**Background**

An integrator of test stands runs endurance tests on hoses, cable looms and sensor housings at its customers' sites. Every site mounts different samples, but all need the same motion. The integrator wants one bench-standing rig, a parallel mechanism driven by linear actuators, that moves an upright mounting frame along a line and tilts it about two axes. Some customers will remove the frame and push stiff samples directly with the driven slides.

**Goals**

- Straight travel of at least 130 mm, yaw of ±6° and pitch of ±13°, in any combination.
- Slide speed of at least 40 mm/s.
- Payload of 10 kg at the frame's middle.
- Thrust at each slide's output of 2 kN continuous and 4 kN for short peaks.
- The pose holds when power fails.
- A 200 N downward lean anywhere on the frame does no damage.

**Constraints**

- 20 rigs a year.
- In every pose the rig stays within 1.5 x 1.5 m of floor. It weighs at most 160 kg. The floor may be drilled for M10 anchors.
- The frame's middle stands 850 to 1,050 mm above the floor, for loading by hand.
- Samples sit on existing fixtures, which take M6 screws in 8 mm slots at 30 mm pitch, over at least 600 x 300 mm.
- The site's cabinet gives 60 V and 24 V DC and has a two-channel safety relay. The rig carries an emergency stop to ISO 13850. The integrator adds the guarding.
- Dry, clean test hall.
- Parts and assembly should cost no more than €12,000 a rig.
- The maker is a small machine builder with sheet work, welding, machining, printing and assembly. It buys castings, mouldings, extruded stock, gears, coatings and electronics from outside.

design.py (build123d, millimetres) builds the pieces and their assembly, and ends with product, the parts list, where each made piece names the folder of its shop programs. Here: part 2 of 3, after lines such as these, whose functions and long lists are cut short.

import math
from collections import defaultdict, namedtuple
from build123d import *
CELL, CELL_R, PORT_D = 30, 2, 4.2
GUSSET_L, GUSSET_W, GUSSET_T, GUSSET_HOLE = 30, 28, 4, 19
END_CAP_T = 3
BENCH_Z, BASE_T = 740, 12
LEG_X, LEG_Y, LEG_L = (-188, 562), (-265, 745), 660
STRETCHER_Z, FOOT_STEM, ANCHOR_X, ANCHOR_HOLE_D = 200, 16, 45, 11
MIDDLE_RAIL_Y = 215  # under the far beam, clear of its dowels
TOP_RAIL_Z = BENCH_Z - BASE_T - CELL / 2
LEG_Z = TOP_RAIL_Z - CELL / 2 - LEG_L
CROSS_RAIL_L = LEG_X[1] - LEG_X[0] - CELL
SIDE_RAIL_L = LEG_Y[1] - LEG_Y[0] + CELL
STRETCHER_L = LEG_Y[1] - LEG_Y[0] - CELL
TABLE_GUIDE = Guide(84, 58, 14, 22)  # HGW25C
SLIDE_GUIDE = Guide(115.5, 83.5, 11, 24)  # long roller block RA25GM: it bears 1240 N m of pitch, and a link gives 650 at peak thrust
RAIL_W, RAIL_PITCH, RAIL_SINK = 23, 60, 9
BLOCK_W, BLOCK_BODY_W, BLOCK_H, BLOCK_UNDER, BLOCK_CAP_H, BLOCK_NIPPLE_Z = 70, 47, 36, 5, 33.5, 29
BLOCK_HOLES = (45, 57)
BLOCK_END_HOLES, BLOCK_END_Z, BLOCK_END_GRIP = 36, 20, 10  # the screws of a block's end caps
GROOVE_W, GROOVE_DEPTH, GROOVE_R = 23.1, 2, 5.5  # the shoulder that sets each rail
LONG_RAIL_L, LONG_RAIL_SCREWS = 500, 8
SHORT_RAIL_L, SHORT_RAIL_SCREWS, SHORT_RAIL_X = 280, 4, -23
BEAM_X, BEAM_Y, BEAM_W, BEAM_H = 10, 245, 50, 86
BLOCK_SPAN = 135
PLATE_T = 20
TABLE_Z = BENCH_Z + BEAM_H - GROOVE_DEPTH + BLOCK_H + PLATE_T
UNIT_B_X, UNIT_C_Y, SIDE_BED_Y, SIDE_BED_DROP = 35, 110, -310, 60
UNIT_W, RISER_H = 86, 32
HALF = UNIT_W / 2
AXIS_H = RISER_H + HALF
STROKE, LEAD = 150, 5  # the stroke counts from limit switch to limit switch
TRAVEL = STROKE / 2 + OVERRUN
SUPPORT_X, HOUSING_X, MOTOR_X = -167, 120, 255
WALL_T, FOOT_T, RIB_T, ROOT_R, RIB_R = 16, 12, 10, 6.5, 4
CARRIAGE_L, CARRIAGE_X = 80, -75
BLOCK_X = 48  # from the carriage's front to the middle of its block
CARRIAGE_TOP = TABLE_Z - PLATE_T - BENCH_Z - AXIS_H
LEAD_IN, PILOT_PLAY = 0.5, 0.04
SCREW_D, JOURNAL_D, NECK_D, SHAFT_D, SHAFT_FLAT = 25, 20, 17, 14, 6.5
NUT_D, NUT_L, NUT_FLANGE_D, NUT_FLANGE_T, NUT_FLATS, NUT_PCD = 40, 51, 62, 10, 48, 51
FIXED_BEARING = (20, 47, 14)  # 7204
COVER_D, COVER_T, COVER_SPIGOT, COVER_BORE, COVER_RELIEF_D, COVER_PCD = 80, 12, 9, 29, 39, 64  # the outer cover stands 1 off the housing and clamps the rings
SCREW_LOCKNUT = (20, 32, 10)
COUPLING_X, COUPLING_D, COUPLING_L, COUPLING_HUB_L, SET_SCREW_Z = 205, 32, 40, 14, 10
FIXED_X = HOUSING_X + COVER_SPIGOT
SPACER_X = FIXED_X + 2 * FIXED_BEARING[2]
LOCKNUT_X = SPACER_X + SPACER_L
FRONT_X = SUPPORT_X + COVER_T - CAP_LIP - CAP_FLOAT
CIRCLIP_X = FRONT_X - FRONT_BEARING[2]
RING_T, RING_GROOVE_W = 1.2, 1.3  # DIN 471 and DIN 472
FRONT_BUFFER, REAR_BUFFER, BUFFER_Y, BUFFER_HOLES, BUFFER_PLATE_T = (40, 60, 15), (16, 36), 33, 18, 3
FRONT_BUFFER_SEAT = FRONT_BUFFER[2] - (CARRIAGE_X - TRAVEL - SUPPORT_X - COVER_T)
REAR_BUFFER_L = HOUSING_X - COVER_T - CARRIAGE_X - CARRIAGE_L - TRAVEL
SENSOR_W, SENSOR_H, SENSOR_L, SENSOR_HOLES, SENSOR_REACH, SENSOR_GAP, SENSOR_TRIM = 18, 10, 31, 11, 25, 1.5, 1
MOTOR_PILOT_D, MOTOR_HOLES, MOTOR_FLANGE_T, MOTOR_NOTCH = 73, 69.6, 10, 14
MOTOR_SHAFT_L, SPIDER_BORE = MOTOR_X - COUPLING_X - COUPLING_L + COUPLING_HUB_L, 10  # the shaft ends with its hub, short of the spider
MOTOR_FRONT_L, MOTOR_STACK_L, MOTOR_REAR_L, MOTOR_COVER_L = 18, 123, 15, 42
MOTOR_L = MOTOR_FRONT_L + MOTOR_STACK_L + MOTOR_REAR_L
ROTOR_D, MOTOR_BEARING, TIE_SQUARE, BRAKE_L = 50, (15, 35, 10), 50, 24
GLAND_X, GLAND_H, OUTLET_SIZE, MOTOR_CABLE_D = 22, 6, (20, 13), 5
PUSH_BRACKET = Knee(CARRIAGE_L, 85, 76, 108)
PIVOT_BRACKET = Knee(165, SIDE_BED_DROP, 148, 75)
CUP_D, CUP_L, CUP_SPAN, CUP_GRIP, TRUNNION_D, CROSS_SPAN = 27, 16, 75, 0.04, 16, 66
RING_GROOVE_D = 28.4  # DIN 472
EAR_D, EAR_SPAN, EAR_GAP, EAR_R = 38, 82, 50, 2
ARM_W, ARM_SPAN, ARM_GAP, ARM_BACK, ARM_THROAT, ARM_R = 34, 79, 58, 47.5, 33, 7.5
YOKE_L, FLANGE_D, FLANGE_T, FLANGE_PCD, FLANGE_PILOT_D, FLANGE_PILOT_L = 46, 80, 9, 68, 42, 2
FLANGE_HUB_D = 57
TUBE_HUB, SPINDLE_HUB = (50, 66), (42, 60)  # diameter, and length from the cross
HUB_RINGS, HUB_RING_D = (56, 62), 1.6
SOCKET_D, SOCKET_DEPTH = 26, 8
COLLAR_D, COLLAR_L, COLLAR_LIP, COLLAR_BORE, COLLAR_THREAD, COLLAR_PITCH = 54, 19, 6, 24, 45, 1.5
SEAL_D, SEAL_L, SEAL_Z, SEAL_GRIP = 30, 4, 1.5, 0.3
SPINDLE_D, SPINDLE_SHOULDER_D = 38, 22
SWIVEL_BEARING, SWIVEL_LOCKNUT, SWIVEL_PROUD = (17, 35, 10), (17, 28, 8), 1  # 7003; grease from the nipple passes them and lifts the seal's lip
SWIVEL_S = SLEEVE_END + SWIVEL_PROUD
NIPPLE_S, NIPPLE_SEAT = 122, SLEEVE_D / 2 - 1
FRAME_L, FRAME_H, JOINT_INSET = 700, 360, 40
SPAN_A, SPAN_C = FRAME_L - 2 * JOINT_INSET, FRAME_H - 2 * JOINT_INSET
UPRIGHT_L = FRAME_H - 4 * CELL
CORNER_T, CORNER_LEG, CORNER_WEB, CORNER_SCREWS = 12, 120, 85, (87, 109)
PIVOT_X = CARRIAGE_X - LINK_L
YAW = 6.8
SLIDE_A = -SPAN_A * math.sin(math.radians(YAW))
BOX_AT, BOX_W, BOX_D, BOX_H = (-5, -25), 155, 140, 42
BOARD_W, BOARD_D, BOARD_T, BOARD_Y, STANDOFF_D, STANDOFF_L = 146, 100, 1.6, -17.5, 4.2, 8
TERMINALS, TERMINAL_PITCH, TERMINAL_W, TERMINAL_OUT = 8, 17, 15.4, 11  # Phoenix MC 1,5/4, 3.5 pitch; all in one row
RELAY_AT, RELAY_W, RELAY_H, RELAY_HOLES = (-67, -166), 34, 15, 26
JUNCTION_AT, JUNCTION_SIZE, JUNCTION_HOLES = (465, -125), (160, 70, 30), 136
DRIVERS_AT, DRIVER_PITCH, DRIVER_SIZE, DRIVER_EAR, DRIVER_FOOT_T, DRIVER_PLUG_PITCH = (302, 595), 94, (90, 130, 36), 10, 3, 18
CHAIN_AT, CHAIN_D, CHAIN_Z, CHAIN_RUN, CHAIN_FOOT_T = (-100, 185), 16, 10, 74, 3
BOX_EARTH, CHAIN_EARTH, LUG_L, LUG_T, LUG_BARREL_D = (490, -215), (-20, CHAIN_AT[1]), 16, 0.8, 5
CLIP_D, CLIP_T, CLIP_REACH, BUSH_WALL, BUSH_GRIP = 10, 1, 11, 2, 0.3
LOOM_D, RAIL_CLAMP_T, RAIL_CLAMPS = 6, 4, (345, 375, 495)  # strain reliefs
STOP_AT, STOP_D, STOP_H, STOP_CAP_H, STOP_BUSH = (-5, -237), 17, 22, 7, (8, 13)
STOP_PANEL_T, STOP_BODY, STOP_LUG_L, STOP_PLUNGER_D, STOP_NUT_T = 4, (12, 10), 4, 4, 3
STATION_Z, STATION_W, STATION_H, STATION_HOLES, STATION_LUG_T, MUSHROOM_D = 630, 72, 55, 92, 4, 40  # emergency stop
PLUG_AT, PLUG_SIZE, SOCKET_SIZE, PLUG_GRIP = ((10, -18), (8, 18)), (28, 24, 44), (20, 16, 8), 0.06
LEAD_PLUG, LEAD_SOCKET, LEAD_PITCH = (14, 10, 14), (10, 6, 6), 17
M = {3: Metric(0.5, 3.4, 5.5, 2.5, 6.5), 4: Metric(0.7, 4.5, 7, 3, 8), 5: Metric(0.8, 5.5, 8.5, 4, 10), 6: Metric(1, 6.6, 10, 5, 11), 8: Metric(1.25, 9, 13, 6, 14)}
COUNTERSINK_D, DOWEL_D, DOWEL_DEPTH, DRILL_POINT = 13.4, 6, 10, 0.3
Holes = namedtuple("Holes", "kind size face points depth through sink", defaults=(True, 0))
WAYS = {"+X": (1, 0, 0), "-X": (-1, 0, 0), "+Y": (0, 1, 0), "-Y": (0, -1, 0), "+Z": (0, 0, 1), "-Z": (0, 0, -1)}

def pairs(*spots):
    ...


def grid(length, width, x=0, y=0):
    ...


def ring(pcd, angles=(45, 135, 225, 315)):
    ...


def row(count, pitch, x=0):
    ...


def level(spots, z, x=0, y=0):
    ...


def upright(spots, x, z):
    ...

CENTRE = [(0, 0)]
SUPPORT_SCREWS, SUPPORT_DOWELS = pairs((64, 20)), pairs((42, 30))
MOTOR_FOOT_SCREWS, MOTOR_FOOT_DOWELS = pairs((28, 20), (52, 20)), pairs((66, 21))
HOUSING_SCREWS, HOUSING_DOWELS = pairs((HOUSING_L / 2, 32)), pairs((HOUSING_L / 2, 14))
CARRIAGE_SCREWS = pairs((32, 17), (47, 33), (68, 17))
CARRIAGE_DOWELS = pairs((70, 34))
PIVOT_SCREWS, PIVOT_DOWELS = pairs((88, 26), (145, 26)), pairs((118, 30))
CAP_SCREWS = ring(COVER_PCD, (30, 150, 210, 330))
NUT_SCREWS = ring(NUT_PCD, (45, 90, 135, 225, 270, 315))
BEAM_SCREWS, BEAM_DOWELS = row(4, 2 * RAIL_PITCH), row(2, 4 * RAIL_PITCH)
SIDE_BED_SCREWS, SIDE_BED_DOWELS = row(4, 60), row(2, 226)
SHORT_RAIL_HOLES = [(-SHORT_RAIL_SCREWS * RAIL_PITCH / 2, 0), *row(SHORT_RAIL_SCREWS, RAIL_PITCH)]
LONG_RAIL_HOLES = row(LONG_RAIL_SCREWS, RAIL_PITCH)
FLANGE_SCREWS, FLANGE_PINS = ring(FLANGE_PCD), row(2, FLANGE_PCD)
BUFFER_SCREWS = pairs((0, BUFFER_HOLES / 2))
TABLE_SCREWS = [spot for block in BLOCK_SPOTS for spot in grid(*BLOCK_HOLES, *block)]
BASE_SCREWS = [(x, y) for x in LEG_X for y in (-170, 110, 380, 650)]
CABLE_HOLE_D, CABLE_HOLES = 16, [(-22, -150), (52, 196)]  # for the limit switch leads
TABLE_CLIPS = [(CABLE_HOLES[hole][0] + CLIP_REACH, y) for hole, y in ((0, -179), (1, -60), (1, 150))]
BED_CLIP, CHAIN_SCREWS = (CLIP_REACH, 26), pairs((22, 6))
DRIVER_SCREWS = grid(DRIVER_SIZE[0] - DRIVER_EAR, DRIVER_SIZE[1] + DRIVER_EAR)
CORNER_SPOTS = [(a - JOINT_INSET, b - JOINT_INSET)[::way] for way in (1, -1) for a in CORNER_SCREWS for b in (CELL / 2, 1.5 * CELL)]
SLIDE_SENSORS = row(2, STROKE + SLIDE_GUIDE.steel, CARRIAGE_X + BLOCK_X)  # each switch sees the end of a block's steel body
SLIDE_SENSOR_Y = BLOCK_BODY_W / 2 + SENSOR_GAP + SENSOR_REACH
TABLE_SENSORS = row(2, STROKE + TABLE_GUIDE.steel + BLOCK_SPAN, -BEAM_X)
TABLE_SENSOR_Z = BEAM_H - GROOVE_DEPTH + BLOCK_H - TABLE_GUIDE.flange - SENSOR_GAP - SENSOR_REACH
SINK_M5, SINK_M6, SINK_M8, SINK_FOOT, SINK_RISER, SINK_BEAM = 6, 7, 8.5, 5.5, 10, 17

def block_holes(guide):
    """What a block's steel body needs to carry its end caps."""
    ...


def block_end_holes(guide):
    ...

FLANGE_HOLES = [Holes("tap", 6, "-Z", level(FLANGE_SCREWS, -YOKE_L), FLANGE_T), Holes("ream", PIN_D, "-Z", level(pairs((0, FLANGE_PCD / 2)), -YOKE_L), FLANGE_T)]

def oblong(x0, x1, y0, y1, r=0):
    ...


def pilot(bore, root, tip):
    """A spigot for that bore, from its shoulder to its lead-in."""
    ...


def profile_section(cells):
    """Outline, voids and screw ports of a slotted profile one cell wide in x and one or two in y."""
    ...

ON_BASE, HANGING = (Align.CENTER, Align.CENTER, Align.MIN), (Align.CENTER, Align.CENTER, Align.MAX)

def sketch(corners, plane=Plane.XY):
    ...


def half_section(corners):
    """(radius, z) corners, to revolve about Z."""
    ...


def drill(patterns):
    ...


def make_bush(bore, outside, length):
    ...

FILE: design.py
# Bought: bearings, guides and screws
def ring_split(bore, outside):
    return bore + 0.32 * (outside - bore)


def make_inner_ring(bore, outside, width):
    return make_bush(bore, ring_split(bore, outside), width)


def make_outer_ring(bore, outside, width):
    # The outer ring with its balls, cage and any seals, as one solid
    r, land = ring_split(bore, outside) / 2 + 0.03, outside / 2 - 0.16 * (outside - bore)
    with BuildPart() as outer:
        revolve(half_section([(r, 0.3), (land, 0.3), (land, 0), (outside / 2, 0), (outside / 2, width), (land, width), (land, width - 0.3), (r, width - 0.3)]), Axis.Z)
    return outer.part


def rail_section(guide, play=0):
    y, top = RAIL_W / 2 + play, guide.rail_h + play
    side = [(y, 0), (y, 7 + play), (y - 3, 10 + play), (y - 3, 13 - play), (y, 16 - play), (y, top - 2.5), (y - 2.5, top)]
    return sketch(side + [(-u, v) for u, v in reversed(side)], Plane.YZ)


def make_guide_rail(guide, length, holes):
    with BuildPart() as rail:
        extrude(rail_section(guide), length / 2, both=True)
        drill([Holes("clear", 6, "+Z", level(holes, guide.rail_h), guide.rail_h, sink=RAIL_SINK)])
    return rail.part


def make_guide_block(guide, hole, spot_face=0):
    with BuildPart() as block:
        extrude(sketch(oblong(-BLOCK_BODY_W / 2, BLOCK_BODY_W / 2, BLOCK_UNDER, BLOCK_CAP_H, 1), Plane.YZ), guide.steel / 2, both=True)
        with Locations((0, 0, BLOCK_H)):
            Box(guide.steel, BLOCK_W, guide.flange, align=HANGING)
        extrude(rail_section(guide, 0.03), guide.steel / 2, both=True, mode=Mode.SUBTRACT)
        with Locations(*grid(*BLOCK_HOLES)):
            Hole(hole / 2)
            if spot_face:  # for the heads of screws that come from below
                Cylinder(spot_face / 2, BLOCK_H - guide.flange, align=ON_BASE, mode=Mode.SUBTRACT)
        drill(block_holes(guide))
    return block.part


def make_block_end(guide):
    """Return cap and wiper, as they lie on the block's +X end."""
    with BuildPart() as end:
        extrude(sketch(oblong(-BLOCK_BODY_W / 2, BLOCK_BODY_W / 2, BLOCK_UNDER, BLOCK_CAP_H, 2), Plane.YZ.offset(guide.steel / 2)), (guide.length - guide.steel) / 2)
        extrude(rail_section(guide, 0.03), guide.length / 2, mode=Mode.SUBTRACT)
        drill(block_end_holes(guide))
    return end.part


def make_ball_screw():
    """Along Z, which counts as the unit's x does."""
    r, journal, neck, shaft, end = SCREW_D / 2, JOURNAL_D / 2, NECK_D / 2, SHAFT_D / 2, COUPLING_X + COUPLING_HUB_L
    nose, thread_end = CIRCLIP_X - 4, LOCKNUT_X + SCREW_LOCKNUT[2] + 1
    with BuildPart() as track:
        with BuildLine() as turn:
            Helix(LEAD, LEAD, r + 0.2)
        with BuildSketch(Plane.XZ):
            with Locations((r + 0.2, 0)):
                Circle(1.65)
        sweep(path=turn.line, is_frenet=True)
    with BuildPart() as screw:
        revolve(half_section([
            (0, nose), (journal - LEAD_IN, nose), (journal, nose + LEAD_IN), (journal, CIRCLIP_X - RING_GROOVE_W), (journal - 0.5, CIRCLIP_X - RING_GROOVE_W),
            (journal - 0.5, CIRCLIP_X), (journal, CIRCLIP_X), (journal, FRONT_X), (r, FRONT_X), (r, FIXED_X), (journal, FIXED_X), (journal, thread_end),
            (neck, thread_end), (neck, COUPLING_X - 1), (shaft, COUPLING_X - 1), (shaft, end - LEAD_IN), (shaft - LEAD_IN, end), (0, end)]), Axis.Z)
        with Locations((0, SHAFT_FLAT + 1, COUPLING_X)):
            Box(SHAFT_D, 2, COUPLING_HUB_L, align=ON_BASE, mode=Mode.SUBTRACT)
        with Locations(*[(0, 0, z) for z in range(FRONT_X + 3, HOUSING_X - COVER_T - LEAD, LEAD)]):
            add(track.part, mode=Mode.SUBTRACT)
    return screw.part


def make_ball_nut():
    with BuildPart() as nut:
        with BuildSketch():
            Circle(NUT_FLANGE_D / 2)
            Rectangle(NUT_FLATS, NUT_FLANGE_D + 2, mode=Mode.INTERSECT)
        extrude(amount=NUT_FLANGE_T)
        Cylinder((NUT_D - PILOT_PLAY) / 2, NUT_L - NUT_FLANGE_T, align=HANGING)
        Hole(SCREW_D / 2 + 0.05)
        with Locations(*NUT_SCREWS):
            Hole(M[6].clear / 2)
        drill([Holes("pocket", 5, "-X", upright(CENTRE, -NUT_FLATS / 2, NUT_FLANGE_T / 2), 6)])  # oil hole
    return nut.part


def coupling_jaws(angles, width):
    """Sectors of the ring between the coupling's hubs."""
    with BuildSketch(Plane.XY.offset(COUPLING_HUB_L)) as jaws:
        for a in angles:
            Polygon((0, 0), *ring(2 * COUPLING_D, (a - width / 2, a + width / 2)), align=None)
        Circle(COUPLING_D / 2, mode=Mode.INTERSECT)
        Circle(SHAFT_D / 2 + 2, mode=Mode.SUBTRACT)
    return jaws.sketch


def make_coupling_hub():
    with BuildPart() as hub:
        Cylinder(COUPLING_D / 2, COUPLING_HUB_L, align=ON_BASE)
        extrude(coupling_jaws((45, 225), 60), COUPLING_L - 2 * COUPLING_HUB_L - 1)
        Hole(SHAFT_D / 2)
        drill([Holes("tap", 5, "+Y", [(0, COUPLING_D / 2, SET_SCREW_Z)], COUPLING_D / 2)])
    return hub.part


def make_coupling_spider():
    with BuildPart() as spider:
        extrude(coupling_jaws((0, 90, 180, 270), 30), COUPLING_L - 2 * COUPLING_HUB_L)
        with Locations((0, 0, COUPLING_HUB_L)):
            Cylinder(SHAFT_D / 2 + 2, COUPLING_L - 2 * COUPLING_HUB_L, align=ON_BASE)
        Hole(SPIDER_BORE / 2)
    return spider.part


def make_rear_buffer():
    # One solid with the steel plate that it is bonded to
    with BuildPart() as buffer:
        Box(*REAR_BUFFER, REAR_BUFFER_L, align=ON_BASE)
        fillet(buffer.edges().filter_by(Axis.Z), 3)
        drill([Holes("clear", 4, "+Z", level(BUFFER_SCREWS, REAR_BUFFER_L), REAR_BUFFER_L, sink=REAR_BUFFER_L - BUFFER_PLATE_T)])
    return buffer.part


def make_limit_sensor():
    """Its screws lie on Y; it looks along +X. The slots set its gap, and with it the place where it trips."""
    with BuildPart() as sensor:
        with BuildSketch():
            add(sketch(oblong(SENSOR_REACH - SENSOR_L, SENSOR_REACH, -SENSOR_W / 2, SENSOR_W / 2, 1)))
            with Locations(*pairs((0, SENSOR_HOLES / 2))):
                SlotCenterToCenter(2 * SENSOR_TRIM, M[3].clear, mode=Mode.SUBTRACT)
        extrude(amount=SENSOR_H)
    return sensor.part


# Bought: motor, with its face at z = 0, its body toward +Z and its leads toward -Y
def motor_section(z, inset=0):
    a, b = HALF - inset, HALF - MOTOR_NOTCH - inset
    quarter = [(a, b, 2), (b, b, 5), (b, a, 2)]
    return sketch([(c * x - s * y, s * x + c * y, r) for c, s in ((1, 0), (0, 1), (-1, 0), (0, -1)) for x, y, r in quarter], Plane.XY.offset(z))


def make_motor_front_cap():
    with BuildPart() as cap:
        extrude(sketch(oblong(-HALF, HALF, -HALF, HALF, 3)), MOTOR_FLANGE_T)
        extrude(motor_section(0), MOTOR_FRONT_L)
        Cylinder((MOTOR_PILOT_D - PILOT_PLAY) / 2, 2, align=HANGING)
        Hole(SHAFT_D / 2 + 1)
        Cylinder(MOTOR_BEARING[1] / 2, MOTOR_FRONT_L, align=ON_BASE, mode=Mode.SUBTRACT)
        drill([Holes("pocket", 65, "+Z", level(CENTRE, MOTOR_FRONT_L), 5), Holes("pocket", 3, "+Z", level(grid(TIE_SQUARE, TIE_SQUARE), MOTOR_FRONT_L), 9),
               Holes("clear", 6, "-Z", level(grid(MOTOR_HOLES, MOTOR_HOLES), 0), MOTOR_FLANGE_T)])
    return cap.part


def coil_slots():
    with BuildSketch(Plane.XY.offset(MOTOR_FRONT_L)) as slots:
        with PolarLocations(ROTOR_D / 2 + 3.5, 8, 22.5):
            RectangleRounded(5, 12, 1)
    return slots.sketch


def make_motor_stator():
    with BuildPart() as stator:
        extrude(motor_section(MOTOR_FRONT_L, 0.3), MOTOR_STACK_L)
        Hole(ROTOR_D / 2 + 0.2, MOTOR_L)
        extrude(coil_slots(), MOTOR_STACK_L, mode=Mode.SUBTRACT)
        with GridLocations(TIE_SQUARE, TIE_SQUARE, 2, 2):
            Hole(1.6, MOTOR_L)
    return stator.part


def make_motor_winding():
    with BuildPart() as winding:
        extrude(coil_slots(), MOTOR_STACK_L)
        for z in (MOTOR_FRONT_L - 4, MOTOR_FRONT_L + MOTOR_STACK_L):
            revolve(half_section(oblong(ROTOR_D / 2 + 0.5, 32, z, z + 4)), Axis.Z)
    return winding.part


def make_motor_rear_cap():
    front = MOTOR_L - MOTOR_REAR_L
    with BuildPart() as cap:
        extrude(motor_section(front), MOTOR_REAR_L)
        Hole(MOTOR_BEARING[1] / 2, MOTOR_L)
        with BuildSketch(Plane.XZ.offset(HALF)):
            with Locations((0, front + MOTOR_REAR_L / 2)):
                RectangleRounded(*OUTLET_SIZE, 2)
        extrude(amount=GLAND_H)
        drill([Holes("pocket", MOTOR_CABLE_D, "-Y", [(0, -HALF - GLAND_H, front + MOTOR_REAR_L / 2)], GLAND_H + 8)])
        drill([Holes("pocket", 65, "-Z", level(CENTRE, front), 5), Holes("clear", 3, "+Z", level(grid(TIE_SQUARE, TIE_SQUARE), MOTOR_L), MOTOR_REAR_L, sink=4)])
    return cap.part


def make_motor_cover():
    with BuildPart() as cover:
        extrude(motor_section(MOTOR_L), MOTOR_COVER_L)
        extrude(motor_section(MOTOR_L, 2.5), MOTOR_COVER_L - 2.5, mode=Mode.SUBTRACT)
        with BuildSketch(Plane.XY.offset(MOTOR_L)):
            with PolarLocations(HALF, 4):
                with GridLocations(0, 5, 1, 9):
                    Rectangle(1.4, 2)
        extrude(amount=MOTOR_COVER_L, mode=Mode.SUBTRACT)
        with BuildSketch(Plane.XZ.offset(HALF - 1)):
            with Locations((0, MOTOR_L + GLAND_X)):
                RegularPolygon(6, 6)
        extrude(amount=GLAND_H + 1)
        drill([Holes("pocket", MOTOR_CABLE_D, "-Y", [(0, -HALF - GLAND_H, MOTOR_L + GLAND_X)], GLAND_H + 3)])
    return cover.part


def make_motor_rotor():
    shaft, journal, end = SHAFT_D / 2, MOTOR_BEARING[0] / 2, MOTOR_L + MOTOR_COVER_L - 6
    with BuildPart() as rotor:
        revolve(half_section([(0, -MOTOR_SHAFT_L), (shaft - LEAD_IN, -MOTOR_SHAFT_L), (shaft, LEAD_IN - MOTOR_SHAFT_L), (shaft, 0), (journal, 0), (journal, MOTOR_FRONT_L),
                              (ROTOR_D / 2, MOTOR_FRONT_L), (ROTOR_D / 2, MOTOR_L - MOTOR_REAR_L), (journal, MOTOR_L - MOTOR_REAR_L), (journal, end), (0, end)]), Axis.Z)
        with Locations((0, SHAFT_FLAT + 1, -MOTOR_SHAFT_L)):
            Box(SHAFT_D, 2, MOTOR_SHAFT_L - 4, align=ON_BASE, mode=Mode.SUBTRACT)
    return rotor.part


# Bought: cardan joints. A yoke has its cross at the origin, its closed ears along X and its hub toward -Z
def fork():
    """The bow that carries a yoke's ears."""
    with BuildPart() as bow:
        with BuildSketch(Plane.XZ):
            SlotOverall(2 * ARM_BACK, ARM_SPAN, rotation=90)
            SlotOverall(2 * ARM_THROAT, ARM_GAP, rotation=90, mode=Mode.SUBTRACT)
            Rectangle(EAR_SPAN, EAR_SPAN, align=(Align.CENTER, Align.MIN), mode=Mode.SUBTRACT)
        extrude(amount=ARM_W / 2, both=True)
        rims = lambda: [edge for edge in bow.edges() if math.isclose(abs(edge.center().Y), ARM_W / 2) and edge.center().Z < -0.1]
        fillet([edge for edge in rims() if edge.center().length > ARM_SPAN / 2], ARM_R)
        fillet([edge for edge in rims() if math.hypot(edge.center().X, edge.center().Z + ARM_THROAT - ARM_GAP / 2) < ARM_GAP / 2 + 1], EAR_R)
    return bow.part


def ears():
    with BuildPart() as pair:
        with BuildSketch(Plane.YZ.offset(EAR_GAP / 2)):
            Circle(EAR_D / 2)
        extrude(amount=(EAR_SPAN - EAR_GAP) / 2)
        fillet(pair.edges().filter_by(GeomType.CIRCLE), EAR_R)
        mirror(about=Plane.YZ)
    return pair.part


def bore_ears():
    """Cup seats in line, and their snap ring grooves."""
    with Locations(Plane.YZ.location):
        Hole(CUP_D / 2)
        with Locations(*[(0, 0, side * (CUP_SPAN + RING_GROOVE_W) / 2) for side in (-1, 1)]):
            Cylinder(RING_GROOVE_D / 2, RING_GROOVE_W, mode=Mode.SUBTRACT)


def make_flange_yoke():
    r, face, back = FLANGE_D / 2, -YOKE_L, FLANGE_T - YOKE_L
    with BuildPart() as yoke:
        add(fork())
        revolve(half_section([(0, face - FLANGE_PILOT_L), *pilot(FLANGE_PILOT_D, face, face - FLANGE_PILOT_L)[::-1], (r, face),
                              (r, back, 0.8), (FLANGE_HUB_D / 2, back, 1.5), (FLANGE_HUB_D / 2 - 4, back + 2.5, 2), (0, back + 2.5)]), Axis.Z)
        add(ears())
        bore_ears()
        drill(FLANGE_HOLES)
    return yoke.part


def make_weld_yoke(hub, rings=()):
    r, end = hub[0] / 2, -hub[1]
    with BuildPart() as yoke:
        add(fork())
        revolve(half_section([(0, end), (r, end), (r, -ARM_THROAT - 9, 8), (ARM_W / 2 - 3, -ARM_THROAT - 2), (0, -ARM_THROAT - 2)]), Axis.Z)
        add(ears())
        bore_ears()
        drill([Holes("bore", SOCKET_D, "-Z", level(CENTRE, end), SOCKET_DEPTH + 1, False)])
        for s in rings:
            with Locations((0, 0, -s)):
                Torus(r, HUB_RING_D / 2, mode=Mode.SUBTRACT)
    return yoke.part


def make_cross():
    with BuildPart() as cross:
        Cylinder(15, 22)
        fillet(cross.edges().filter_by(GeomType.CIRCLE), 4)
        r, tip, shoulder = TRUNNION_D / 2, CROSS_SPAN / 2, CUP_SPAN / 2 - CUP_L - 0.5
        with BuildPart(mode=Mode.PRIVATE) as trunnion:
            revolve(sketch([(8, 0), (tip, 0), (tip, r - 1), (tip - 1, r), (shoulder, r), (shoulder, r + 1), (8, r + 1)]), Axis.X)
        with PolarLocations(0, 4):
            add(trunnion.part)
    return cross.part


def make_needle_cup():
    """As it sits on a trunnion along +Z: the steel cup lies wholly in the ear, and only its seal stands out."""
    r, bore, top, floor = (CUP_D + CUP_GRIP) / 2, TRUNNION_D / 2 + 0.02, CUP_SPAN / 2, CROSS_SPAN / 2 + 0.05
    with BuildPart() as cup:
        revolve(half_section([(0, floor), (bore, floor), (bore, top - CUP_L), (r - 3, top - CUP_L), (r - 1, EAR_GAP / 2), (r, EAR_GAP / 2), (r, top), (0, top)]), Axis.Z)
    return cup.part


def make_swivel_seal():
    r, lip = (SEAL_D + SEAL_GRIP) / 2, (SPINDLE_SHOULDER_D - SEAL_GRIP) / 2
    with BuildPart() as seal:
        revolve(half_section([(r, 0), (r, SEAL_L), (lip + 0.8, SEAL_L), (lip, 1), (lip + 0.8, 0.4), (lip + 1.8, SEAL_L - 1.2), (r - 1.2, SEAL_L - 1.2), (r - 1.2, 0)]), Axis.Z)
    return seal.part


def make_grease_nipple():
    with BuildPart() as nipple:
        revolve(half_section([(0, -5), (3, -5), (3, 3), (2, 5), (2, 7), (3.6, 9, 1.5), (2, 11), (0, 11)]), Axis.Z)
        with BuildSketch():
            RegularPolygon(3.5, 6, major_radius=False)
        extrude(amount=3.5)
    return nipple.part


# Bought: electrics
def make_terminal():
    """Header and keyed screw plug; the board's edge is at y = 0."""
    with BuildPart() as terminal:
        extrude(sketch([(-TERMINAL_OUT, 0), (9.2, 0), (9.2, 7.2), (0, 7.2), (0, 11), (-TERMINAL_OUT, 11)], Plane.YZ), TERMINAL_W / 2, both=True)
        drill([Holes("pocket", 2.6, "+Z", level(row(4, 3.5), 11, y=-7), 3), Holes("pocket", 2.6, "-Y", level(row(4, 3.5), 4, y=-TERMINAL_OUT), 5)])
    return terminal.part


def socket_row(face, reach, z, places):
    """Sockets on a side wall that lies at reach from the middle, each looking outward."""
    out = Vector(WAYS[face])
    across = Vector(abs(out.Y), abs(out.X), 0)
    return [Plane(out * reach + across * u + Vector(0, 0, z), Vector(0, 0, 1).cross(out), out).location for u, _ in places]


def box_sockets():
    length, width, height = JUNCTION_SIZE
    flank, end = row(8, LEAD_PITCH), row(3, LEAD_PITCH)
    sides = {"+Y": (width, flank), "-Y": (width, flank[:4] + flank[-1:]), "-X": (length, end), "+X": (length, end)}
    return {face: socket_row(face, size / 2, height / 2, places) for face, (size, places) in sides.items()}


def relay_sockets():
    """Control and load."""
    return socket_row("+Y", RELAY_W / 2, RELAY_H / 2, CENTRE) + socket_row("+X", RELAY_W / 2, RELAY_H / 2, [(-9, 0)])


def keyed_nose(grip=0):
    x, y = (LEAD_SOCKET[0] + grip) / 2, (LEAD_SOCKET[1] + grip) / 2
    with BuildPart() as nose:
        extrude(sketch([(-x, -y), (x, -y), (x, y - 2), (x - 2, y), (-x, y)]), -LEAD_SOCKET[2])
    return nose.part


def make_lead_plug():
    with BuildPart() as plug:
        Box(*LEAD_PLUG, align=ON_BASE)
        fillet(plug.edges().filter_by(Axis.Z), 2)
        add(keyed_nose(PLUG_GRIP))
    return plug.part


def make_brake_relay():
    socket = keyed_nose()
    with BuildPart() as relay:
        Box(RELAY_W, RELAY_W, RELAY_H, align=ON_BASE)
        fillet(relay.edges().filter_by(Axis.Z), 1.5)
        drill([Holes("clear", 3, "+Z", level(row(2, RELAY_HOLES), RELAY_H), RELAY_H, sink=5)])
        with Locations(*relay_sockets()):
            add(socket, mode=Mode.SUBTRACT)
    return relay.part


def make_stop_button():
    """The table's top is at z = 0; the contact body and its two lugs lie in a pocket below."""
    body, bush, plunger, floor = STOP_BODY[0] / 2, STOP_BUSH[0] / 2, STOP_PLUNGER_D / 2, -STOP_PANEL_T - STOP_BODY[1]
    with BuildPart() as button:
        revolve(half_section([(0, floor), (body, floor), (body, -STOP_PANEL_T), (bush, -STOP_PANEL_T), (bush, STOP_BUSH[1]), (plunger, STOP_BUSH[1]), (plunger, STOP_H - 2), (0, STOP_H - 2)]), Axis.Z)
        with Locations(*level(row(2, 4), floor)):
            Box(0.6, 2.8, STOP_LUG_L, align=HANGING)
    return button.part


def make_stop_nut():
    with BuildPart() as nut:
        with BuildSketch():
            RegularPolygon(5.5, 6, major_radius=False)
        extrude(amount=STOP_NUT_T)
        Hole(STOP_BUSH[0] / 2)
    return nut.part


def make_stop_cap():
    bore, under = (STOP_PLUNGER_D - PLUG_GRIP) / 2, STOP_H - STOP_CAP_H
    with BuildPart() as cap:
        revolve(half_section([(0, STOP_H - 2), (bore, STOP_H - 2), (bore, under), (4, under), (STOP_D / 2, under + 1, 1), (STOP_D / 2, STOP_H, 4), (0, STOP_H)]), Axis.Z)
    return cap.part


def make_emergency_stop():
    """Its lugs lie along X, and its lead leaves by a gland toward +Y."""
    with BuildPart() as station:
        Box(STATION_W, STATION_W, STATION_H, align=ON_BASE)
        fillet(station.edges().filter_by(Axis.Z), 8)
        fillet(station.edges().group_by(Axis.Z)[-1], 3)
        with BuildSketch():
            SlotCenterToCenter(STATION_HOLES, 20)
        extrude(amount=STATION_LUG_T)
        with BuildSketch(Plane.XZ.offset(-STATION_W / 2)):
            with Locations((0, STATION_H / 2)):
                RegularPolygon(9, 6)
        extrude(amount=-2 * GLAND_H)
        drill([Holes("clear", 6, "-Z", level(row(2, STATION_HOLES), 0), STATION_LUG_T), Holes("pocket", 22, "+Z", level(CENTRE, STATION_H), 30),
               Holes("pocket", MOTOR_CABLE_D, "+Y", [(0, STATION_W / 2 + 2 * GLAND_H, STATION_H / 2)], 3 * GLAND_H)])
    return station.part


def make_mushroom():
    """IEC 60947-5-5, for a 22 hole."""
    r = MUSHROOM_D / 2
    with BuildPart() as head:
        revolve(half_section([(0, -30), (11, -30), (11, 0), (14.5, 0), (14.5, 18), (r, 22, 1), (r, 33, 6), (0, 35)]), Axis.Z)
    return head.part


def make_stepper_driver():
    """Its plugs for supply, signals, phases and encoder look toward -Y."""
    width, length, height = DRIVER_SIZE
    with BuildPart() as driver:
        Box(*DRIVER_SIZE, align=ON_BASE)
        fillet(driver.edges().filter_by(Axis.Y).group_by(Axis.Z)[-1], 2)
        Box(width, length + 2 * DRIVER_EAR, DRIVER_FOOT_T, align=ON_BASE)
        with Locations(*level(row(4, DRIVER_PLUG_PITCH), height / 2, y=-length / 2)):
            Box(DRIVER_PLUG_PITCH - 4, 2 * TERMINAL_OUT, 12)
        with Locations(*level(row(9, 8), height, y=length / 4)):
            Box(3, length / 3, 1, align=HANGING, mode=Mode.SUBTRACT)
        with Locations(*DRIVER_SCREWS):
            Hole(M[4].clear / 2)
    return driver.part


def make_cable_bush():
    r, bore = (CABLE_HOLE_D + BUSH_GRIP) / 2, CABLE_HOLE_D / 2 - BUSH_WALL
    with BuildPart() as bush:
        revolve(half_section([(bore, -PLATE_T, 0.8), (r, -PLATE_T, 0.8), (r, 0), (r + 2, 0), (r + 2, 1.5, 1), (bore, 1.5, 1)]), Axis.Z)
    return bush.part


def make_cable_clip(bore, screw, foot):
    """Its screw is at the origin; the leads run along Y."""
    half = screw + 1
    with BuildPart() as clip:
        with BuildSketch(Plane.XZ):
            add(sketch(oblong(-CLIP_REACH, half, 0, foot)))
            with Locations((-CLIP_REACH, bore / 2 + CLIP_T)):
                Circle(bore / 2 + CLIP_T)
                Circle(bore / 2, mode=Mode.SUBTRACT)
        extrude(amount=half, both=True)
        Hole(M[screw].clear / 2)
    return clip.part


def make_chain_bracket():
    """The chain leaves toward -X."""
    with BuildPart() as bracket:
        extrude(sketch([(0, 0), (30, 0), (30, CHAIN_FOOT_T), (14, CHAIN_FOOT_T, 1), (14, 2 * CHAIN_Z, 2), (0, 2 * CHAIN_Z)], Plane.XZ), 12, both=True)
        drill([Holes("pocket", 8, "-X", upright(CENTRE, 0, CHAIN_Z), 14), Holes("clear", 4, "-Z", level(CHAIN_SCREWS, 0), CHAIN_FOOT_T)])
    return bracket.part


def make_earth_lug():
    """Its lead leaves toward -X."""
    with BuildPart() as lug:
        extrude(sketch([(-8, -2), (-4, -4), (4, -4, 4), (4, 4, 4), (-4, 4), (-8, 2)]), LUG_T)
        with BuildSketch(Plane.YZ.offset(-LUG_L)):
            with Locations((0, LUG_BARREL_D / 2 + 0.1)):
                Circle(LUG_BARREL_D / 2)
        extrude(amount=LUG_L - 6)
        Hole(M[4].clear / 2)
    return lug.part


def make_connector_box():
    height, socket = JUNCTION_SIZE[2], keyed_nose()
    with BuildPart() as box:
        Box(*JUNCTION_SIZE, align=ON_BASE)
        fillet(box.edges().filter_by(Axis.Z), 6)
        fillet(box.edges().group_by(Axis.Z)[-1], 2)
        with Locations(*level(PLUG_AT, height)):
            Box(*SOCKET_SIZE, align=HANGING, mode=Mode.SUBTRACT)
        with Locations(*[seat for side in box_sockets().values() for seat in side]):
            add(socket, mode=Mode.SUBTRACT)
        drill([Holes("clear", 4, "+Z", level(row(2, JUNCTION_HOLES), height), height, sink=height - 3),
               Holes("pocket", 3, "-Y", [(BOX_EARTH[0] - JUNCTION_AT[0], -JUNCTION_SIZE[1] / 2, height / 2)], 8)])
    return box.part


def make_connector_plug():
    with BuildPart() as plug:
        Box(*PLUG_SIZE, align=ON_BASE)
        chamfer(plug.edges().filter_by(Axis.Y).group_by(Axis.Z)[-1], 8)
        fillet(plug.edges().filter_by(Axis.Z), 3)
        Box(SOCKET_SIZE[0] + PLUG_GRIP, SOCKET_SIZE[1] + PLUG_GRIP, SOCKET_SIZE[2], align=HANGING)
    return plug.part


# Placing: every copy is entered with its body, and each stage returns its steps of assembly
PLACES, BODIES, JOINS, JOINTS = defaultdict(list), defaultdict(list, base=[]), [], []
LOOPS, COUPLES, STOPS, DRIVES = [], [], [], []
X, Y, Z = Vector(1, 0, 0), Vector(0, 1, 0), Vector(0, 0, 1)
FLIP, ABOUT = Rot(180, 0, 0), Rot(0, 0, 180)


def place(piece, body, *locations):
    names = [f"{piece}-{len(PLACES[piece]) + k + 1}" for k in range(len(locations))]
    PLACES[piece] += locations
    BODIES[body] += names
    return names


def frame_at(origin, x_dir, z_dir):
    return Plane(origin, x_dir, z_dir).location


def heading(location, way=Z):
    return (location * Pos(way)).position - location.position


def spread(location, spots, z=0):
    return [location * Pos(x, y, z) for x, y in spots]


def put(names, way, travel):
    return {"put": names, "from": list(way), "travel": travel}


def steer(names, *moves):
    return {"put": names, "path": [list(move) for move in moves]}


def group(name, steps, way, travel):
    return [{"group": name, "steps": steps}, put([f"@{name}"], way, travel)]


def screws(d, length, body, seats):
    return put(place(f"Screw M{d}x{length}", body, *seats), heading(seats[0]), length + 2)


def dowels(length, body, seats, tight_in):
    names = place(f"Dowel 6x{length}", body, *seats)
    JOINS.extend([name, *tight_in, "press"] for name in names)  # m6 in H7, driven in with retaining compound
    return put(names, heading(seats[0]), length + 25)


def fittings(piece, body, d, length, holes, foot, *seats):
    """Small bought parts with their screws."""
    return [put(place(piece, body, *seats), heading(seats[0]), 25), screws(d, length, body, [head for seat in seats for head in spread(seat, holes, foot)])]


def hinge(name, on, moves, at, axis, **more):
    JOINTS.append({"name": name, "type": "hinge", "on": on, "moves": moves, "at": list(at), "axis": list(axis), **more})

class Framework:
    """Slotted profiles joined by gussets. Each takes its sprung slot nuts first, and is screwed to those that stand before the next comes."""

    def __init__(self, body):
        self.body, self.members, self.nuts, self.fastening = body, {}, defaultdict(list), []

    def member(self, piece, location, length, way):
        name = place(piece, self.body, location)[0]
        self.members[name] = (heading(location), length, way)
        return name

    def nut(self, member, seat, toward=Vector(1, 1, 1)):
        along = self.members[member][0]
        self.nuts[member] += place("Slot nut", self.body, frame_at(seat.position, along * math.copysign(1, along.dot(toward)), heading(seat)))

    def gusset(self, corner, first, along_first, second, along_second, open_side):
        steps = [put(place("Gusset", self.body, frame_at(corner, along_first, along_second)), (along_first + along_second).normalized(), 20)]
        for member, along, out in ((first, along_first, along_second), (second, along_second, along_first)):
            seat = frame_at(corner + along * GUSSET_HOLE, along, out)
            self.nut(member, seat, -along)
            steps.append(steer(place("Screw M6x12", self.body, seat * Pos(0, 0, GUSSET_T)), out * 40, open_side * 80))
        self.fastening.append(({first, second}, steps))

    def caps(self, member, location, cells, length):
        for end in (location * FLIP, location * Pos(0, 0, length)):
            ports = profile_section(cells)[2]
            self.fastening.append(({member}, [put(place("End cap", self.body, *spread(end, ports)), heading(end), 10),
                                              put(place("Button screw M5x12", self.body, *spread(end, ports, END_CAP_T)), heading(end), 15)]))

    def steps(self):
        steps, standing, name = [], set(), next(iter(self.members))
        while name:
            along, length, way = self.members[name]
            standing.add(name)
            steps += group(f"{name} with nuts", [{"put": [name]}, put(self.nuts[name], along, length + 20)], way, 40)
            steps += [step for joined, fixing in self.fastening if name in joined and joined <= standing for step in fixing]
            neighbours = {member for joined, _ in self.fastening if joined & standing for member in joined} - standing
            name = next((member for member in self.members if member in neighbours), None)
        return steps


BASE = Pos(0, 0, BENCH_Z)
TABLE = Pos(0, 0, TABLE_Z)
UNIT = {"A": Pos(0, SIDE_BED_Y, TABLE_Z - PLATE_T - SIDE_BED_DROP) * Rot(90, 0, 0), "B": BASE * Pos(UNIT_B_X, 0, 0), "C": TABLE * Pos(0, UNIT_C_Y, 0)}
SLIDE = {"A": SLIDE_A, "B": 0, "C": 0}
PIVOT = Pos(PIVOT_X, UNIT_C_Y, TABLE_Z - PLATE_T) * FLIP
FRAME = Pos(PIVOT_X - YOKE_L, UNIT_C_Y, TABLE_Z - PLATE_T - PIVOT_BRACKET.axis) * Rot(0, 0, -YAW)
FRAME_X, FRAME_Y = heading(FRAME, X), heading(FRAME, Y)
FRAME_MIDDLE = FRAME * Pos(-YOKE_L - CORNER_T - CELL / 2, -SPAN_A / 2, SPAN_C / 2)
UNDER_TABLE = TABLE * Pos(0, 0, -PLATE_T)
CHAIN_ENDS = [BASE * Pos(*CHAIN_AT), UNDER_TABLE * Pos(*CHAIN_AT) * FLIP]
LUGS = [BASE * Pos(*BOX_EARTH) * Rot(0, 0, -90), BASE * Pos(*CHAIN_EARTH), UNDER_TABLE * Pos(*CHAIN_EARTH) * FLIP]
CONTROLLER = TABLE * Pos(*BOX_AT)
TERMINAL_SEATS = spread(CONTROLLER * Pos(0, BOARD_Y - BOARD_D / 2), row(TERMINALS, TERMINAL_PITCH), STANDOFF_L + BOARD_T)
RELAY, JUNCTION = TABLE * Pos(*RELAY_AT), BASE * Pos(*JUNCTION_AT)
STATION = frame_at((LEG_X[1] + CELL / 2, LEG_Y[0], STATION_Z), -Z, X)
RAIL_CLAMP_SEATS = [frame_at((x + CLIP_REACH, LEG_Y[0] - CELL / 2, TOP_RAIL_Z), X, -Y) for x in RAIL_CLAMPS]
CORNERS = {tag: FRAME * frame_at((-YOKE_L, y, z), leg, X) for tag, y, z, leg in (("B", 0, 0, Z), ("A", -SPAN_A, 0, Y), ("C", 0, SPAN_C, -Y))}


def build_bench():
    bench = Framework("base")
    inward = {LEG_X[0]: X, LEG_X[1]: -X, LEG_Y[0]: Y, LEG_Y[1]: -Y}
    legs = {(x, y): bench.member("Bench leg", Pos(x, y, LEG_Z), LEG_L, -inward[y]) for x in LEG_X for y in LEG_Y}
    cross_rail = lambda y, z: bench.member("Bench cross rail", frame_at((LEG_X[0] + CELL / 2, y, z), Y, X), CROSS_RAIL_L, Y)
    rails = {(y, z): cross_rail(y, z) for y in LEG_Y for z in (STRETCHER_Z, TOP_RAIL_Z)}
    for (y, z), rail in rails.items():
        for x in LEG_X:
            bench.gusset(Vector(x, y, z - CELL / 2) + inward[x] * CELL / 2, rail, inward[x], legs[x, y], -Z, -inward[y])
    for seat in RAIL_CLAMP_SEATS:
        bench.nut(rails[LEG_Y[0], TOP_RAIL_Z], seat)
    for seat in spread(STATION, row(2, STATION_HOLES)):
        bench.nut(legs[LEG_X[1], LEG_Y[0]], seat, -Z)
    middle = cross_rail(MIDDLE_RAIL_Y, TOP_RAIL_Z)
    for x in LEG_X:
        start = frame_at((x, LEG_Y[0] - CELL / 2, TOP_RAIL_Z), X, Y)
        side = bench.member("Bench side rail", start, SIDE_RAIL_L, Z)
        stretcher = bench.member("Bench stretcher", frame_at((x, LEG_Y[0] + CELL / 2, STRETCHER_Z), X, Y), STRETCHER_L, -inward[x])
        for y in LEG_Y:
            for rail, z in ((side, TOP_RAIL_Z), (stretcher, STRETCHER_Z)):
                bench.gusset(Vector(x, y, z - CELL / 2) + inward[y] * CELL / 2, rail, inward[y], legs[x, y], -Z, -inward[x])
        bench.gusset(Vector(x, MIDDLE_RAIL_Y + CELL / 2, TOP_RAIL_Z) + inward[x] * CELL / 2, middle, inward[x], side, Y, Z)
        bench.caps(side, start, 1, SIDE_RAIL_L)
        for seat in spread(BASE, [spot for spot in BASE_SCREWS if spot[0] == x], -BASE_T):
            bench.nut(side, seat)
    return [
        *bench.steps(),
        put(place("Levelling foot", "base", *[frame_at((x, y, LEG_Z), inward[x] + inward[y], Z) for x, y in legs]), -Z, 20),
        put(place("Base plate", "base", BASE), Z, 30),
        put(place("Countersunk screw M6x20", "base", *spread(BASE, BASE_SCREWS)), Z, 25),
    ]


def build_sensors(body, seats):
    return [put(place("Limit sensor", body, *seats), heading(seats[0]), 15), screws(3, 16, body, [head for seat in seats for head in spread(seat, pairs((0, SENSOR_HOLES / 2)), SENSOR_H)])]


def guide_blocks(piece, guide, body, *seats):
    """Blocks as they are bought, with their end caps screwed on."""
    ends = [seat * turn for seat in seats for turn in (Pos(), ABOUT)]
    heads = [end * frame_at(p, Y, X) for end in ends for p in upright(row(2, BLOCK_END_HOLES), guide.steel / 2 + BLOCK_END_GRIP, BLOCK_END_Z)]
    return place(piece, body, *seats) + place(f"{piece} end", body, *ends) + place(f"{piece} screw", body, *heads)


def build_table_guides():
    steps = []
    for y in (-BEAM_Y, BEAM_Y):
        beam = BASE * Pos(BEAM_X, y)
        rail = beam * Pos(0, 0, BEAM_H - GROOVE_DEPTH)
        name, blocks = place("Rail beam", "base", beam), spread(rail, row(2, BLOCK_SPAN, -BEAM_X))
        nipples = [block * frame_at(way * TABLE_GUIDE.length / 2 + Z * BLOCK_NIPPLE_Z, Y, way) for block, way in zip(blocks, (-X, X))]
        steps += [
            *group(f"{name[0]} with dowels", [{"put": name}, dowels(20, "base", spread(beam * FLIP, BEAM_DOWELS, -DOWEL_DEPTH), name)], Z, 30),
            screws(8, 80, "base", spread(beam, BEAM_SCREWS, BEAM_H - SINK_BEAM)) | {"travel": 110},
            put(place("Long guide rail", "base", rail), Z, 20),
            screws(6, 25, "base", spread(rail, LONG_RAIL_HOLES, TABLE_GUIDE.rail_h - RAIL_SINK)),
            put(guide_blocks("Table block", TABLE_GUIDE, "table", *blocks) + place("Block nipple", "table", *nipples), -X, LONG_RAIL_L),
        ]
    steps += fittings("Chain bracket", "base", 4, 10, CHAIN_SCREWS, CHAIN_FOOT_T, CHAIN_ENDS[0]) + fittings("Earth lug", "base", 4, 10, CENTRE, LUG_T, *LUGS[:2])
    return steps + build_sensors("base", [frame_at(p, Z, Y) for p in level(TABLE_SENSORS, BENCH_Z + TABLE_SENSOR_Z, BEAM_X, BEAM_W / 2 - BEAM_Y)])


def bearings(piece, fixed, turning, seat, way):
    return put(place(f"{piece} inner ring", turning, seat) + place(f"{piece} outer ring", fixed, seat), way, 50)


def build_unit(tag, fixed, moving):
    """One screw unit on its bed, from the carriage to the motor."""
    unit, spin = UNIT[tag], f"screw {tag}"
    up = heading(unit)
    side = -1 if tag == "A" else 1  # sensors and rear buffers lie under slide A and behind slide C
    on_axis = lambda x, way=X, turn=1: unit * frame_at((x, 0, AXIS_H), Y * turn, way)
    front, rear = unit * Pos(SUPPORT_X, 0) * ABOUT, unit * Pos(MOTOR_X, 0) * ABOUT
    x = CARRIAGE_X + SLIDE[tag]
    carriage = place("Carriage", moving, unit * Pos(x, 0, AXIS_H))
    front_buffer = place("Front buffer", moving, on_axis(x + FRONT_BUFFER_SEAT, -X))
    JOINS.append(front_buffer + carriage + ["press"])
    buffered = [{"put": carriage}, put(front_buffer, -X, 20)]
    screw, nut = place("Ball screw", spin, on_axis(0)), place("Ball nut", moving, on_axis(x + CARRIAGE_L))
    nut_screws = screws(6, 20, moving, spread(on_axis(x + CARRIAGE_L), NUT_SCREWS, NUT_FLANGE_T))

    # Fixed end: a matched pair face to face. Its preload is ground in; once the rings meet, the clamping force passes through them and not the balls
    housing, inner_cover, outer_cover = unit * Pos(HOUSING_X, 0, RISER_H), on_axis(HOUSING_X - COVER_T, X, side), on_axis(SPACER_X + COVER_SPIGOT + COVER_T, -X)
    rear_riser = place("Rear riser", fixed, rear)
    rear_buffer = fittings("Rear buffer", fixed, 4, 10, BUFFER_SCREWS, BUFFER_PLATE_T, inner_cover * Pos(BUFFER_Y, 0) * FLIP)
    fixed_end = group(f"fixed end {tag}", [
        {"put": rear_riser},
        dowels(20, fixed, spread(housing, HOUSING_DOWELS, -DOWEL_DEPTH), rear_riser),
        put(place("Bearing housing", fixed, housing), up, 20),
        screws(8, 35, fixed, spread(housing * FLIP, HOUSING_SCREWS, RISER_H - SINK_RISER)),
        put(place("Bearing cover", fixed, inner_cover), -X, 20),
        screws(5, 16, fixed, spread(inner_cover * FLIP, ring(COVER_PCD), -SINK_M5)),
        *[bearings("Fixed bearing", fixed, spin, on_axis(FIXED_X + k * FIXED_BEARING[2]), X) for k in range(2)],
        put(place("Bearing cover", fixed, outer_cover), X, 20),
        screws(5, 16, fixed, spread(outer_cover * FLIP, ring(COVER_PCD), -SINK_M5)),
        *rear_buffer,
    ], X, 130)

    if tag == "B":
        steps = fixed_end + group("screw B with carriage", [{"put": screw + nut}, *group("carriage B with buffer", buffered, -X, 200), nut_screws], -X, 130)
    else:
        rail, block, top = unit * Pos(SHORT_RAIL_X, 0, -GROOVE_DEPTH), unit * Pos(x + BLOCK_X, 0, -GROOVE_DEPTH), unit * Pos(x, 0, AXIS_H + CARRIAGE_TOP)
        bracket = place("Push bracket", moving, top)
        steps = [
            put(place("Short guide rail", fixed, rail), up, 20),
            screws(6, 30, fixed, spread(rail, SHORT_RAIL_HOLES, SLIDE_GUIDE.rail_h - RAIL_SINK)),
            *build_sensors(fixed, [unit * frame_at(p, Y * -side, Z) for p in level(SLIDE_SENSORS, 0, y=side * SLIDE_SENSOR_Y)]),
            *group(f"carriage {tag} with block", [
                *buffered,
                steer(guide_blocks("Carriage block", SLIDE_GUIDE, moving, block), heading(unit, -Y) * 2, -up * 20),  # held against the shoulder while its screws are tightened
                screws(6, 25, moving, spread(block * FLIP, grid(*BLOCK_HOLES), SLIDE_GUIDE.flange - BLOCK_H)),
                *group(f"bracket {tag} with dowels", [{"put": bracket}, dowels(20, moving, spread(top * FLIP, CARRIAGE_DOWELS, -DOWEL_DEPTH), bracket)], up, 20),
                screws(8, 25, moving, spread(top, CARRIAGE_SCREWS, FOOT_T)),
            ], -X, 220),
            put(screw + nut, X, 200),
            nut_screws,
            *fixed_end,
        ]

    # Floating end, motor bracket, coupling and motor
    cap, motor = on_axis(SUPPORT_X + COVER_T, -X, side), frame_at(on_axis(MOTOR_X).position, Y, X)
    front_cap, front_riser = place("Front cap", fixed, cap), place("Front riser", fixed, front)
    hubs = [on_axis(COUPLING_X), on_axis(COUPLING_X + COUPLING_L, -X, -1)]
    stator, rotor = place("Motor stator", fixed, motor), place("Motor rotor", spin, on_axis(MOTOR_X))
    motor_parts = [name for piece in ("Motor front cap", "Motor winding", "Motor rear cap", "Motor cover") for name in place(piece, fixed, motor)]
    motor_parts += place("Motor bearing", fixed, motor, motor * Pos(0, 0, MOTOR_L - MOTOR_BEARING[2]))
    motor_parts += place("Motor tie screw", fixed, *spread(motor, grid(TIE_SQUARE, TIE_SQUARE), MOTOR_L - 4))
    motor_parts += place("Motor brake", fixed, motor * Pos(0, 0, MOTOR_L)) + place("Motor encoder", fixed, motor * Pos(0, 0, MOTOR_L + BRAKE_L))
    steps += [
        put(place("Screw spacer", spin, on_axis(SPACER_X)), X, 70),
        put(place("Screw locknut", spin, on_axis(LOCKNUT_X)), X, 50),
        put(front_cap, -X, 40),
        bearings("Front bearing", fixed, spin, on_axis(CIRCLIP_X), -X),
        put(place("Circlip", spin, on_axis(CIRCLIP_X, -X)), -X, 15),
        put(front_riser, -X, 20),
        put(place("Front support", fixed, front * Pos(0, 0, RISER_H)), -X, 20),
        screws(5, 16, fixed, spread(on_axis(SUPPORT_X - WALL_T + SINK_M5 + 2, -X), CAP_SCREWS)),
        dowels(50, fixed, spread(front, SUPPORT_DOWELS, -DOWEL_DEPTH), front_riser),
        screws(8, 55, fixed, spread(front, SUPPORT_SCREWS, RISER_H + FOOT_T)),
        put(place("Motor bracket", fixed, rear * Pos(0, 0, RISER_H)), X, 100),
        dowels(50, fixed, spread(rear, MOTOR_FOOT_DOWELS, -DOWEL_DEPTH), rear_riser),
        screws(6, 50, fixed, spread(rear, MOTOR_FOOT_SCREWS, RISER_H + FOOT_T - SINK_FOOT)),
        put(place("Coupling hub", spin, *hubs) + place("Coupling spider", spin, hubs[0]), X, 60),
        put(stator + rotor + motor_parts, X, 50),
        screws(6, 20, fixed, spread(motor, grid(MOTOR_HOLES, MOTOR_HOLES), MOTOR_FLANGE_T)),
        put(place("Set screw M5x8", spin, *[hub * frame_at((0, SHAFT_FLAT + 8, SET_SCREW_Z), X, Y) for hub in hubs]), up, 15),
    ]

    slide, at, ends = f"slide {tag}", on_axis(x).position, [round(way * TRAVEL - SLIDE[tag], 2) for way in (-1, 1)]
    JOINTS.append({"name": slide, "type": "slide", "on": fixed, "moves": moving, "at": list(at), "axis": list(X), "range": ends})
    hinge(spin, fixed, spin, on_axis(FIXED_X).position, X)
    COUPLES.append({"follows": spin, "drive": slide, "ratio": -360 / LEAD, "between": screw + nut, "unit": True})
    STOPS.extend({"joint": slide, "at": end, "between": pair} for end, pair in zip(ends, (front_buffer + front_cap, carriage + rear_buffer[0]["put"])))
    # The drivers limit the 6 A motor to 1 A running and 2.3 A at peak: 2 and 4.5 N m, through a 5 mm lead at 90%; 600 rpm
    DRIVES.append({"joint": slide, "by": stator + rotor, "rated": 2200, "peak": 5000, "speed": 50, "brake": True})
    return steps


def build_table():
    table, bracket = place("Table", "table", TABLE), place("Pivot bracket", "table", PIVOT)
    button, nut, cap = [place(piece, "table", TABLE * Pos(*STOP_AT)) for piece in ("Stop button", "Panel nut", "Button cap")]
    JOINS.append(cap + button + ["press"])
    bushes = place("Cable bush", "table", *spread(TABLE, CABLE_HOLES))
    JOINS.extend([name, *table, "press"] for name in bushes)
    edge = TABLE * Pos(0, SIDE_BED_Y + PLATE_T / 2)
    steps = [
        *group("table with pivot bracket", [
            {"put": table},
            *group("pivot bracket with dowels", [{"put": bracket}, dowels(20, "table", spread(PIVOT * FLIP, PIVOT_DOWELS, -DOWEL_DEPTH), bracket)], -Z, 20),
            screws(8, 25, "table", spread(PIVOT, PIVOT_SCREWS, FOOT_T)),
            put(button, -Z, 45),
            put(nut, Z, 25),
            put(cap, Z, 10),
            put(bushes, Z, 25),
            *fittings("Cable clip", "table", 3, 6, CENTRE, CLIP_T, *[UNDER_TABLE * Pos(*spot) * FLIP for spot in TABLE_CLIPS]),
            *fittings("Chain bracket", "table", 4, 10, CHAIN_SCREWS, CHAIN_FOOT_T, CHAIN_ENDS[1]),
            *fittings("Earth lug", "table", 4, 10, CENTRE, LUG_T, LUGS[2]),
        ], Z, 150),
        screws(8, 30, "table", spread(TABLE, TABLE_SCREWS)),
        screws(8, 25, "table", spread(TABLE * Pos(UNIT_B_X + CARRIAGE_X, 0), CARRIAGE_SCREWS, -SINK_M8)),
        *build_unit("C", "table", "carriage C"),
    ]
    bed = place("Side bed", "table", UNIT["A"])
    clip = fittings("Cable clip", "table", 3, 6, CENTRE, CLIP_T, UNIT["A"] * Pos(*BED_CLIP, -PLATE_T) * FLIP)
    return [
        *steps,
        *group("side slide", [{"put": bed}, dowels(20, "table", spread(edge, SIDE_BED_DOWELS, -PLATE_T - DOWEL_DEPTH), bed), *clip, *build_unit("A", "table", "carriage A")], -Z, 30),
        screws(8, 35, "table", spread(edge, SIDE_BED_SCREWS)),
    ]


def cardan_joint(cross_body, *yokes):
    """A joint as it is bought: two yokes, each as (piece, body, seat), with the cross, four pressed cups and their snap rings. The yokes come first."""
    names = [place(*yoke)[0] for yoke in yokes]
    first, second = [heading(seat, X) for _, _, seat in yokes]
    parts = place("Cross", cross_body, frame_at(yokes[0][2].position, first, first.cross(second)))
    for name, (_, body, seat) in zip(names, yokes):
        for way in (X, -X):
            ear = seat * frame_at((0, 0, 0), -Z, way)
            cup = place("Needle cup", body, ear)
            JOINS.append([*cup, name, "press"])
            parts += cup + place("Snap ring", body, ear * Pos(0, 0, CUP_SPAN / 2))
    return names + parts


def flange_screws(body, seat, grip, length):
    """From behind, through a bracket or corner plate into the tapped flange."""
    return screws(6, length, body, spread(seat * FLIP, FLANGE_SCREWS, YOKE_L + grip))


def flange_pins(yoke, body, seat):
    pins = place("Spring pin", body, *spread(seat * FLIP, pairs((0, FLANGE_PCD / 2)), YOKE_L - FLANGE_T))
    JOINS.extend([pin, yoke, "press"] for pin in pins)
    return put(pins, -heading(seat), 20)


def corner_plate(tag, seat):
    """It goes on its flange at the bench, before it meets the frame."""
    return [put(place("Corner plate", "frame", CORNERS[tag]), -FRAME_X, 20), flange_screws("frame", seat, CORNER_T - SINK_M6, 16)]


def corner_screws(tag):
    """Those of each leg come in over the frame's edge."""
    names = place("Screw M6x12", "frame", *spread(CORNERS[tag], CORNER_SPOTS, -SINK_M6))
    return [steer(leg, FRAME_X * 22, heading(CORNERS[tag], way) * 100) for leg, way in ((names[:4], -Y), (names[4:], -X))]


def build_link(tag, corner, frame_ears):
    """A cardan link from a corner of the frame to a push bracket."""
    carriage, sleeve_body, spindle_body = f"carriage {tag}", f"link {tag} sleeve", f"link {tag} spindle"
    start = (FRAME * corner).position
    end = (UNIT[tag] * Pos(CARRIAGE_X + SLIDE[tag] - YOKE_L, 0, AXIS_H + CARRIAGE_TOP + PUSH_BRACKET.axis)).position
    along = (end - start).normalized()
    tube_seat, spindle_seat = frame_at(start, frame_ears.cross(along), -along), frame_at(end, Y.cross(along), along)
    frame_seat, bracket_seat = frame_at(start, frame_ears, FRAME_X), frame_at(end, Y, -X)
    at = lambda s, way=1: frame_at(start + along * s, Y.cross(along), along * way)

    inner = cardan_joint(f"inner cross {tag}", ("Flange yoke", carriage, bracket_seat), ("Spindle yoke", spindle_body, spindle_seat))
    outer = cardan_joint(f"outer cross {tag}", ("Flange yoke", "frame", frame_seat), ("Tube yoke", sleeve_body, tube_seat))
    sleeve, spindle = place("Link sleeve", sleeve_body, at(TUBE_HUB[1])), place("Link spindle", spindle_body, at(SWIVEL_S))
    collar, seal = place("Link collar", sleeve_body, at(SWIVEL_S + COLLAR_LIP, -1)), place("Swivel seal", sleeve_body, at(SWIVEL_S + COLLAR_LIP - SEAL_Z, -1))
    # MAG all round, with the earth clamp on the hub and a chill round the fork; the beads are left off
    JOINS.extend([[*sleeve, outer[1], "weld"], [*spindle, inner[1], "weld"], seal + collar + ["press"]])
    steps = [
        {"put": inner},
        put(spindle, -along, 20),
        *group(f"collar {tag} with seal", [{"put": collar}, put(seal, -along, 25)], -along, 50),
        *[bearings("Swivel bearing", sleeve_body, spindle_body, at(SWIVEL_S - k * SWIVEL_BEARING[2], -1), -along) for k in range(2)],
        put(place("Swivel locknut", spindle_body, at(SWIVEL_S - 2 * SWIVEL_BEARING[2], -1)), -along, 20),
        *group(f"sleeve {tag} with joint", [{"put": outer}, put(sleeve, along, 20)], -along, 50),
        put(place("Grease nipple", sleeve_body, at(NIPPLE_S) * frame_at((NIPPLE_SEAT, 0, 0), Z, X)), heading(at(0), X), 15),
        *corner_plate(tag, frame_seat),
    ]
    hinge(f"inner pin {tag}", carriage, f"inner cross {tag}", end, Y)
    hinge(f"inner fork {tag}", f"inner cross {tag}", spindle_body, end, heading(spindle_seat, X))
    hinge(f"swivel {tag}", spindle_body, sleeve_body, at(SWIVEL_S - SWIVEL_BEARING[2]).position, along)
    hinge(f"outer fork {tag}", sleeve_body, f"outer cross {tag}", start, heading(tube_seat, X))
    LOOPS.extend({"between": [f"outer cross {tag}", "frame"], "at": list(start + frame_ears * side * EAR_GAP / 2), "axis": list(frame_ears)} for side in (-1, 1))
    return group(f"link {tag}", steps, -X, 20) + [flange_screws(carriage, bracket_seat, WALL_T - SINK_M6, 20)]


def build_frame():
    frame = Framework("frame")
    spot = lambda y, z: (FRAME_MIDDLE * Pos(0, y, z)).position
    places = [(k, k * (FRAME_L / 2 - CELL)) for k in (-1, 0, 1)]
    posts = [frame.member("Frame upright", frame_at(spot(y, -UPRIGHT_L / 2), FRAME_X, Z), UPRIGHT_L, -FRAME_X) for _, y in places]
    rails = []
    for way in (-1, 1):
        start = frame_at(spot(-FRAME_L / 2, way * (FRAME_H / 2 - CELL)), FRAME_X, FRAME_Y)
        rails.append(frame.member("Frame rail", start, FRAME_L, Z * way))
        frame.caps(rails[-1], start, 2, FRAME_L)
        for post, (k, y) in zip(posts, places):
            for side in {-1, 1} - {k}:
                frame.gusset(spot(y + side * CELL, way * UPRIGHT_L / 2), rails[-1], FRAME_Y * side, post, Z * -way, FRAME_X)
    for tag, members in (("B", (posts[2], rails[0])), ("A", (rails[0], posts[0])), ("C", (rails[1], posts[2]))):
        for k, seat in enumerate(spread(CORNERS[tag], CORNER_SPOTS, -CORNER_T)):
            frame.nut(members[k // 4], seat, seat.position - CORNERS[tag].position)
    return frame.steps()
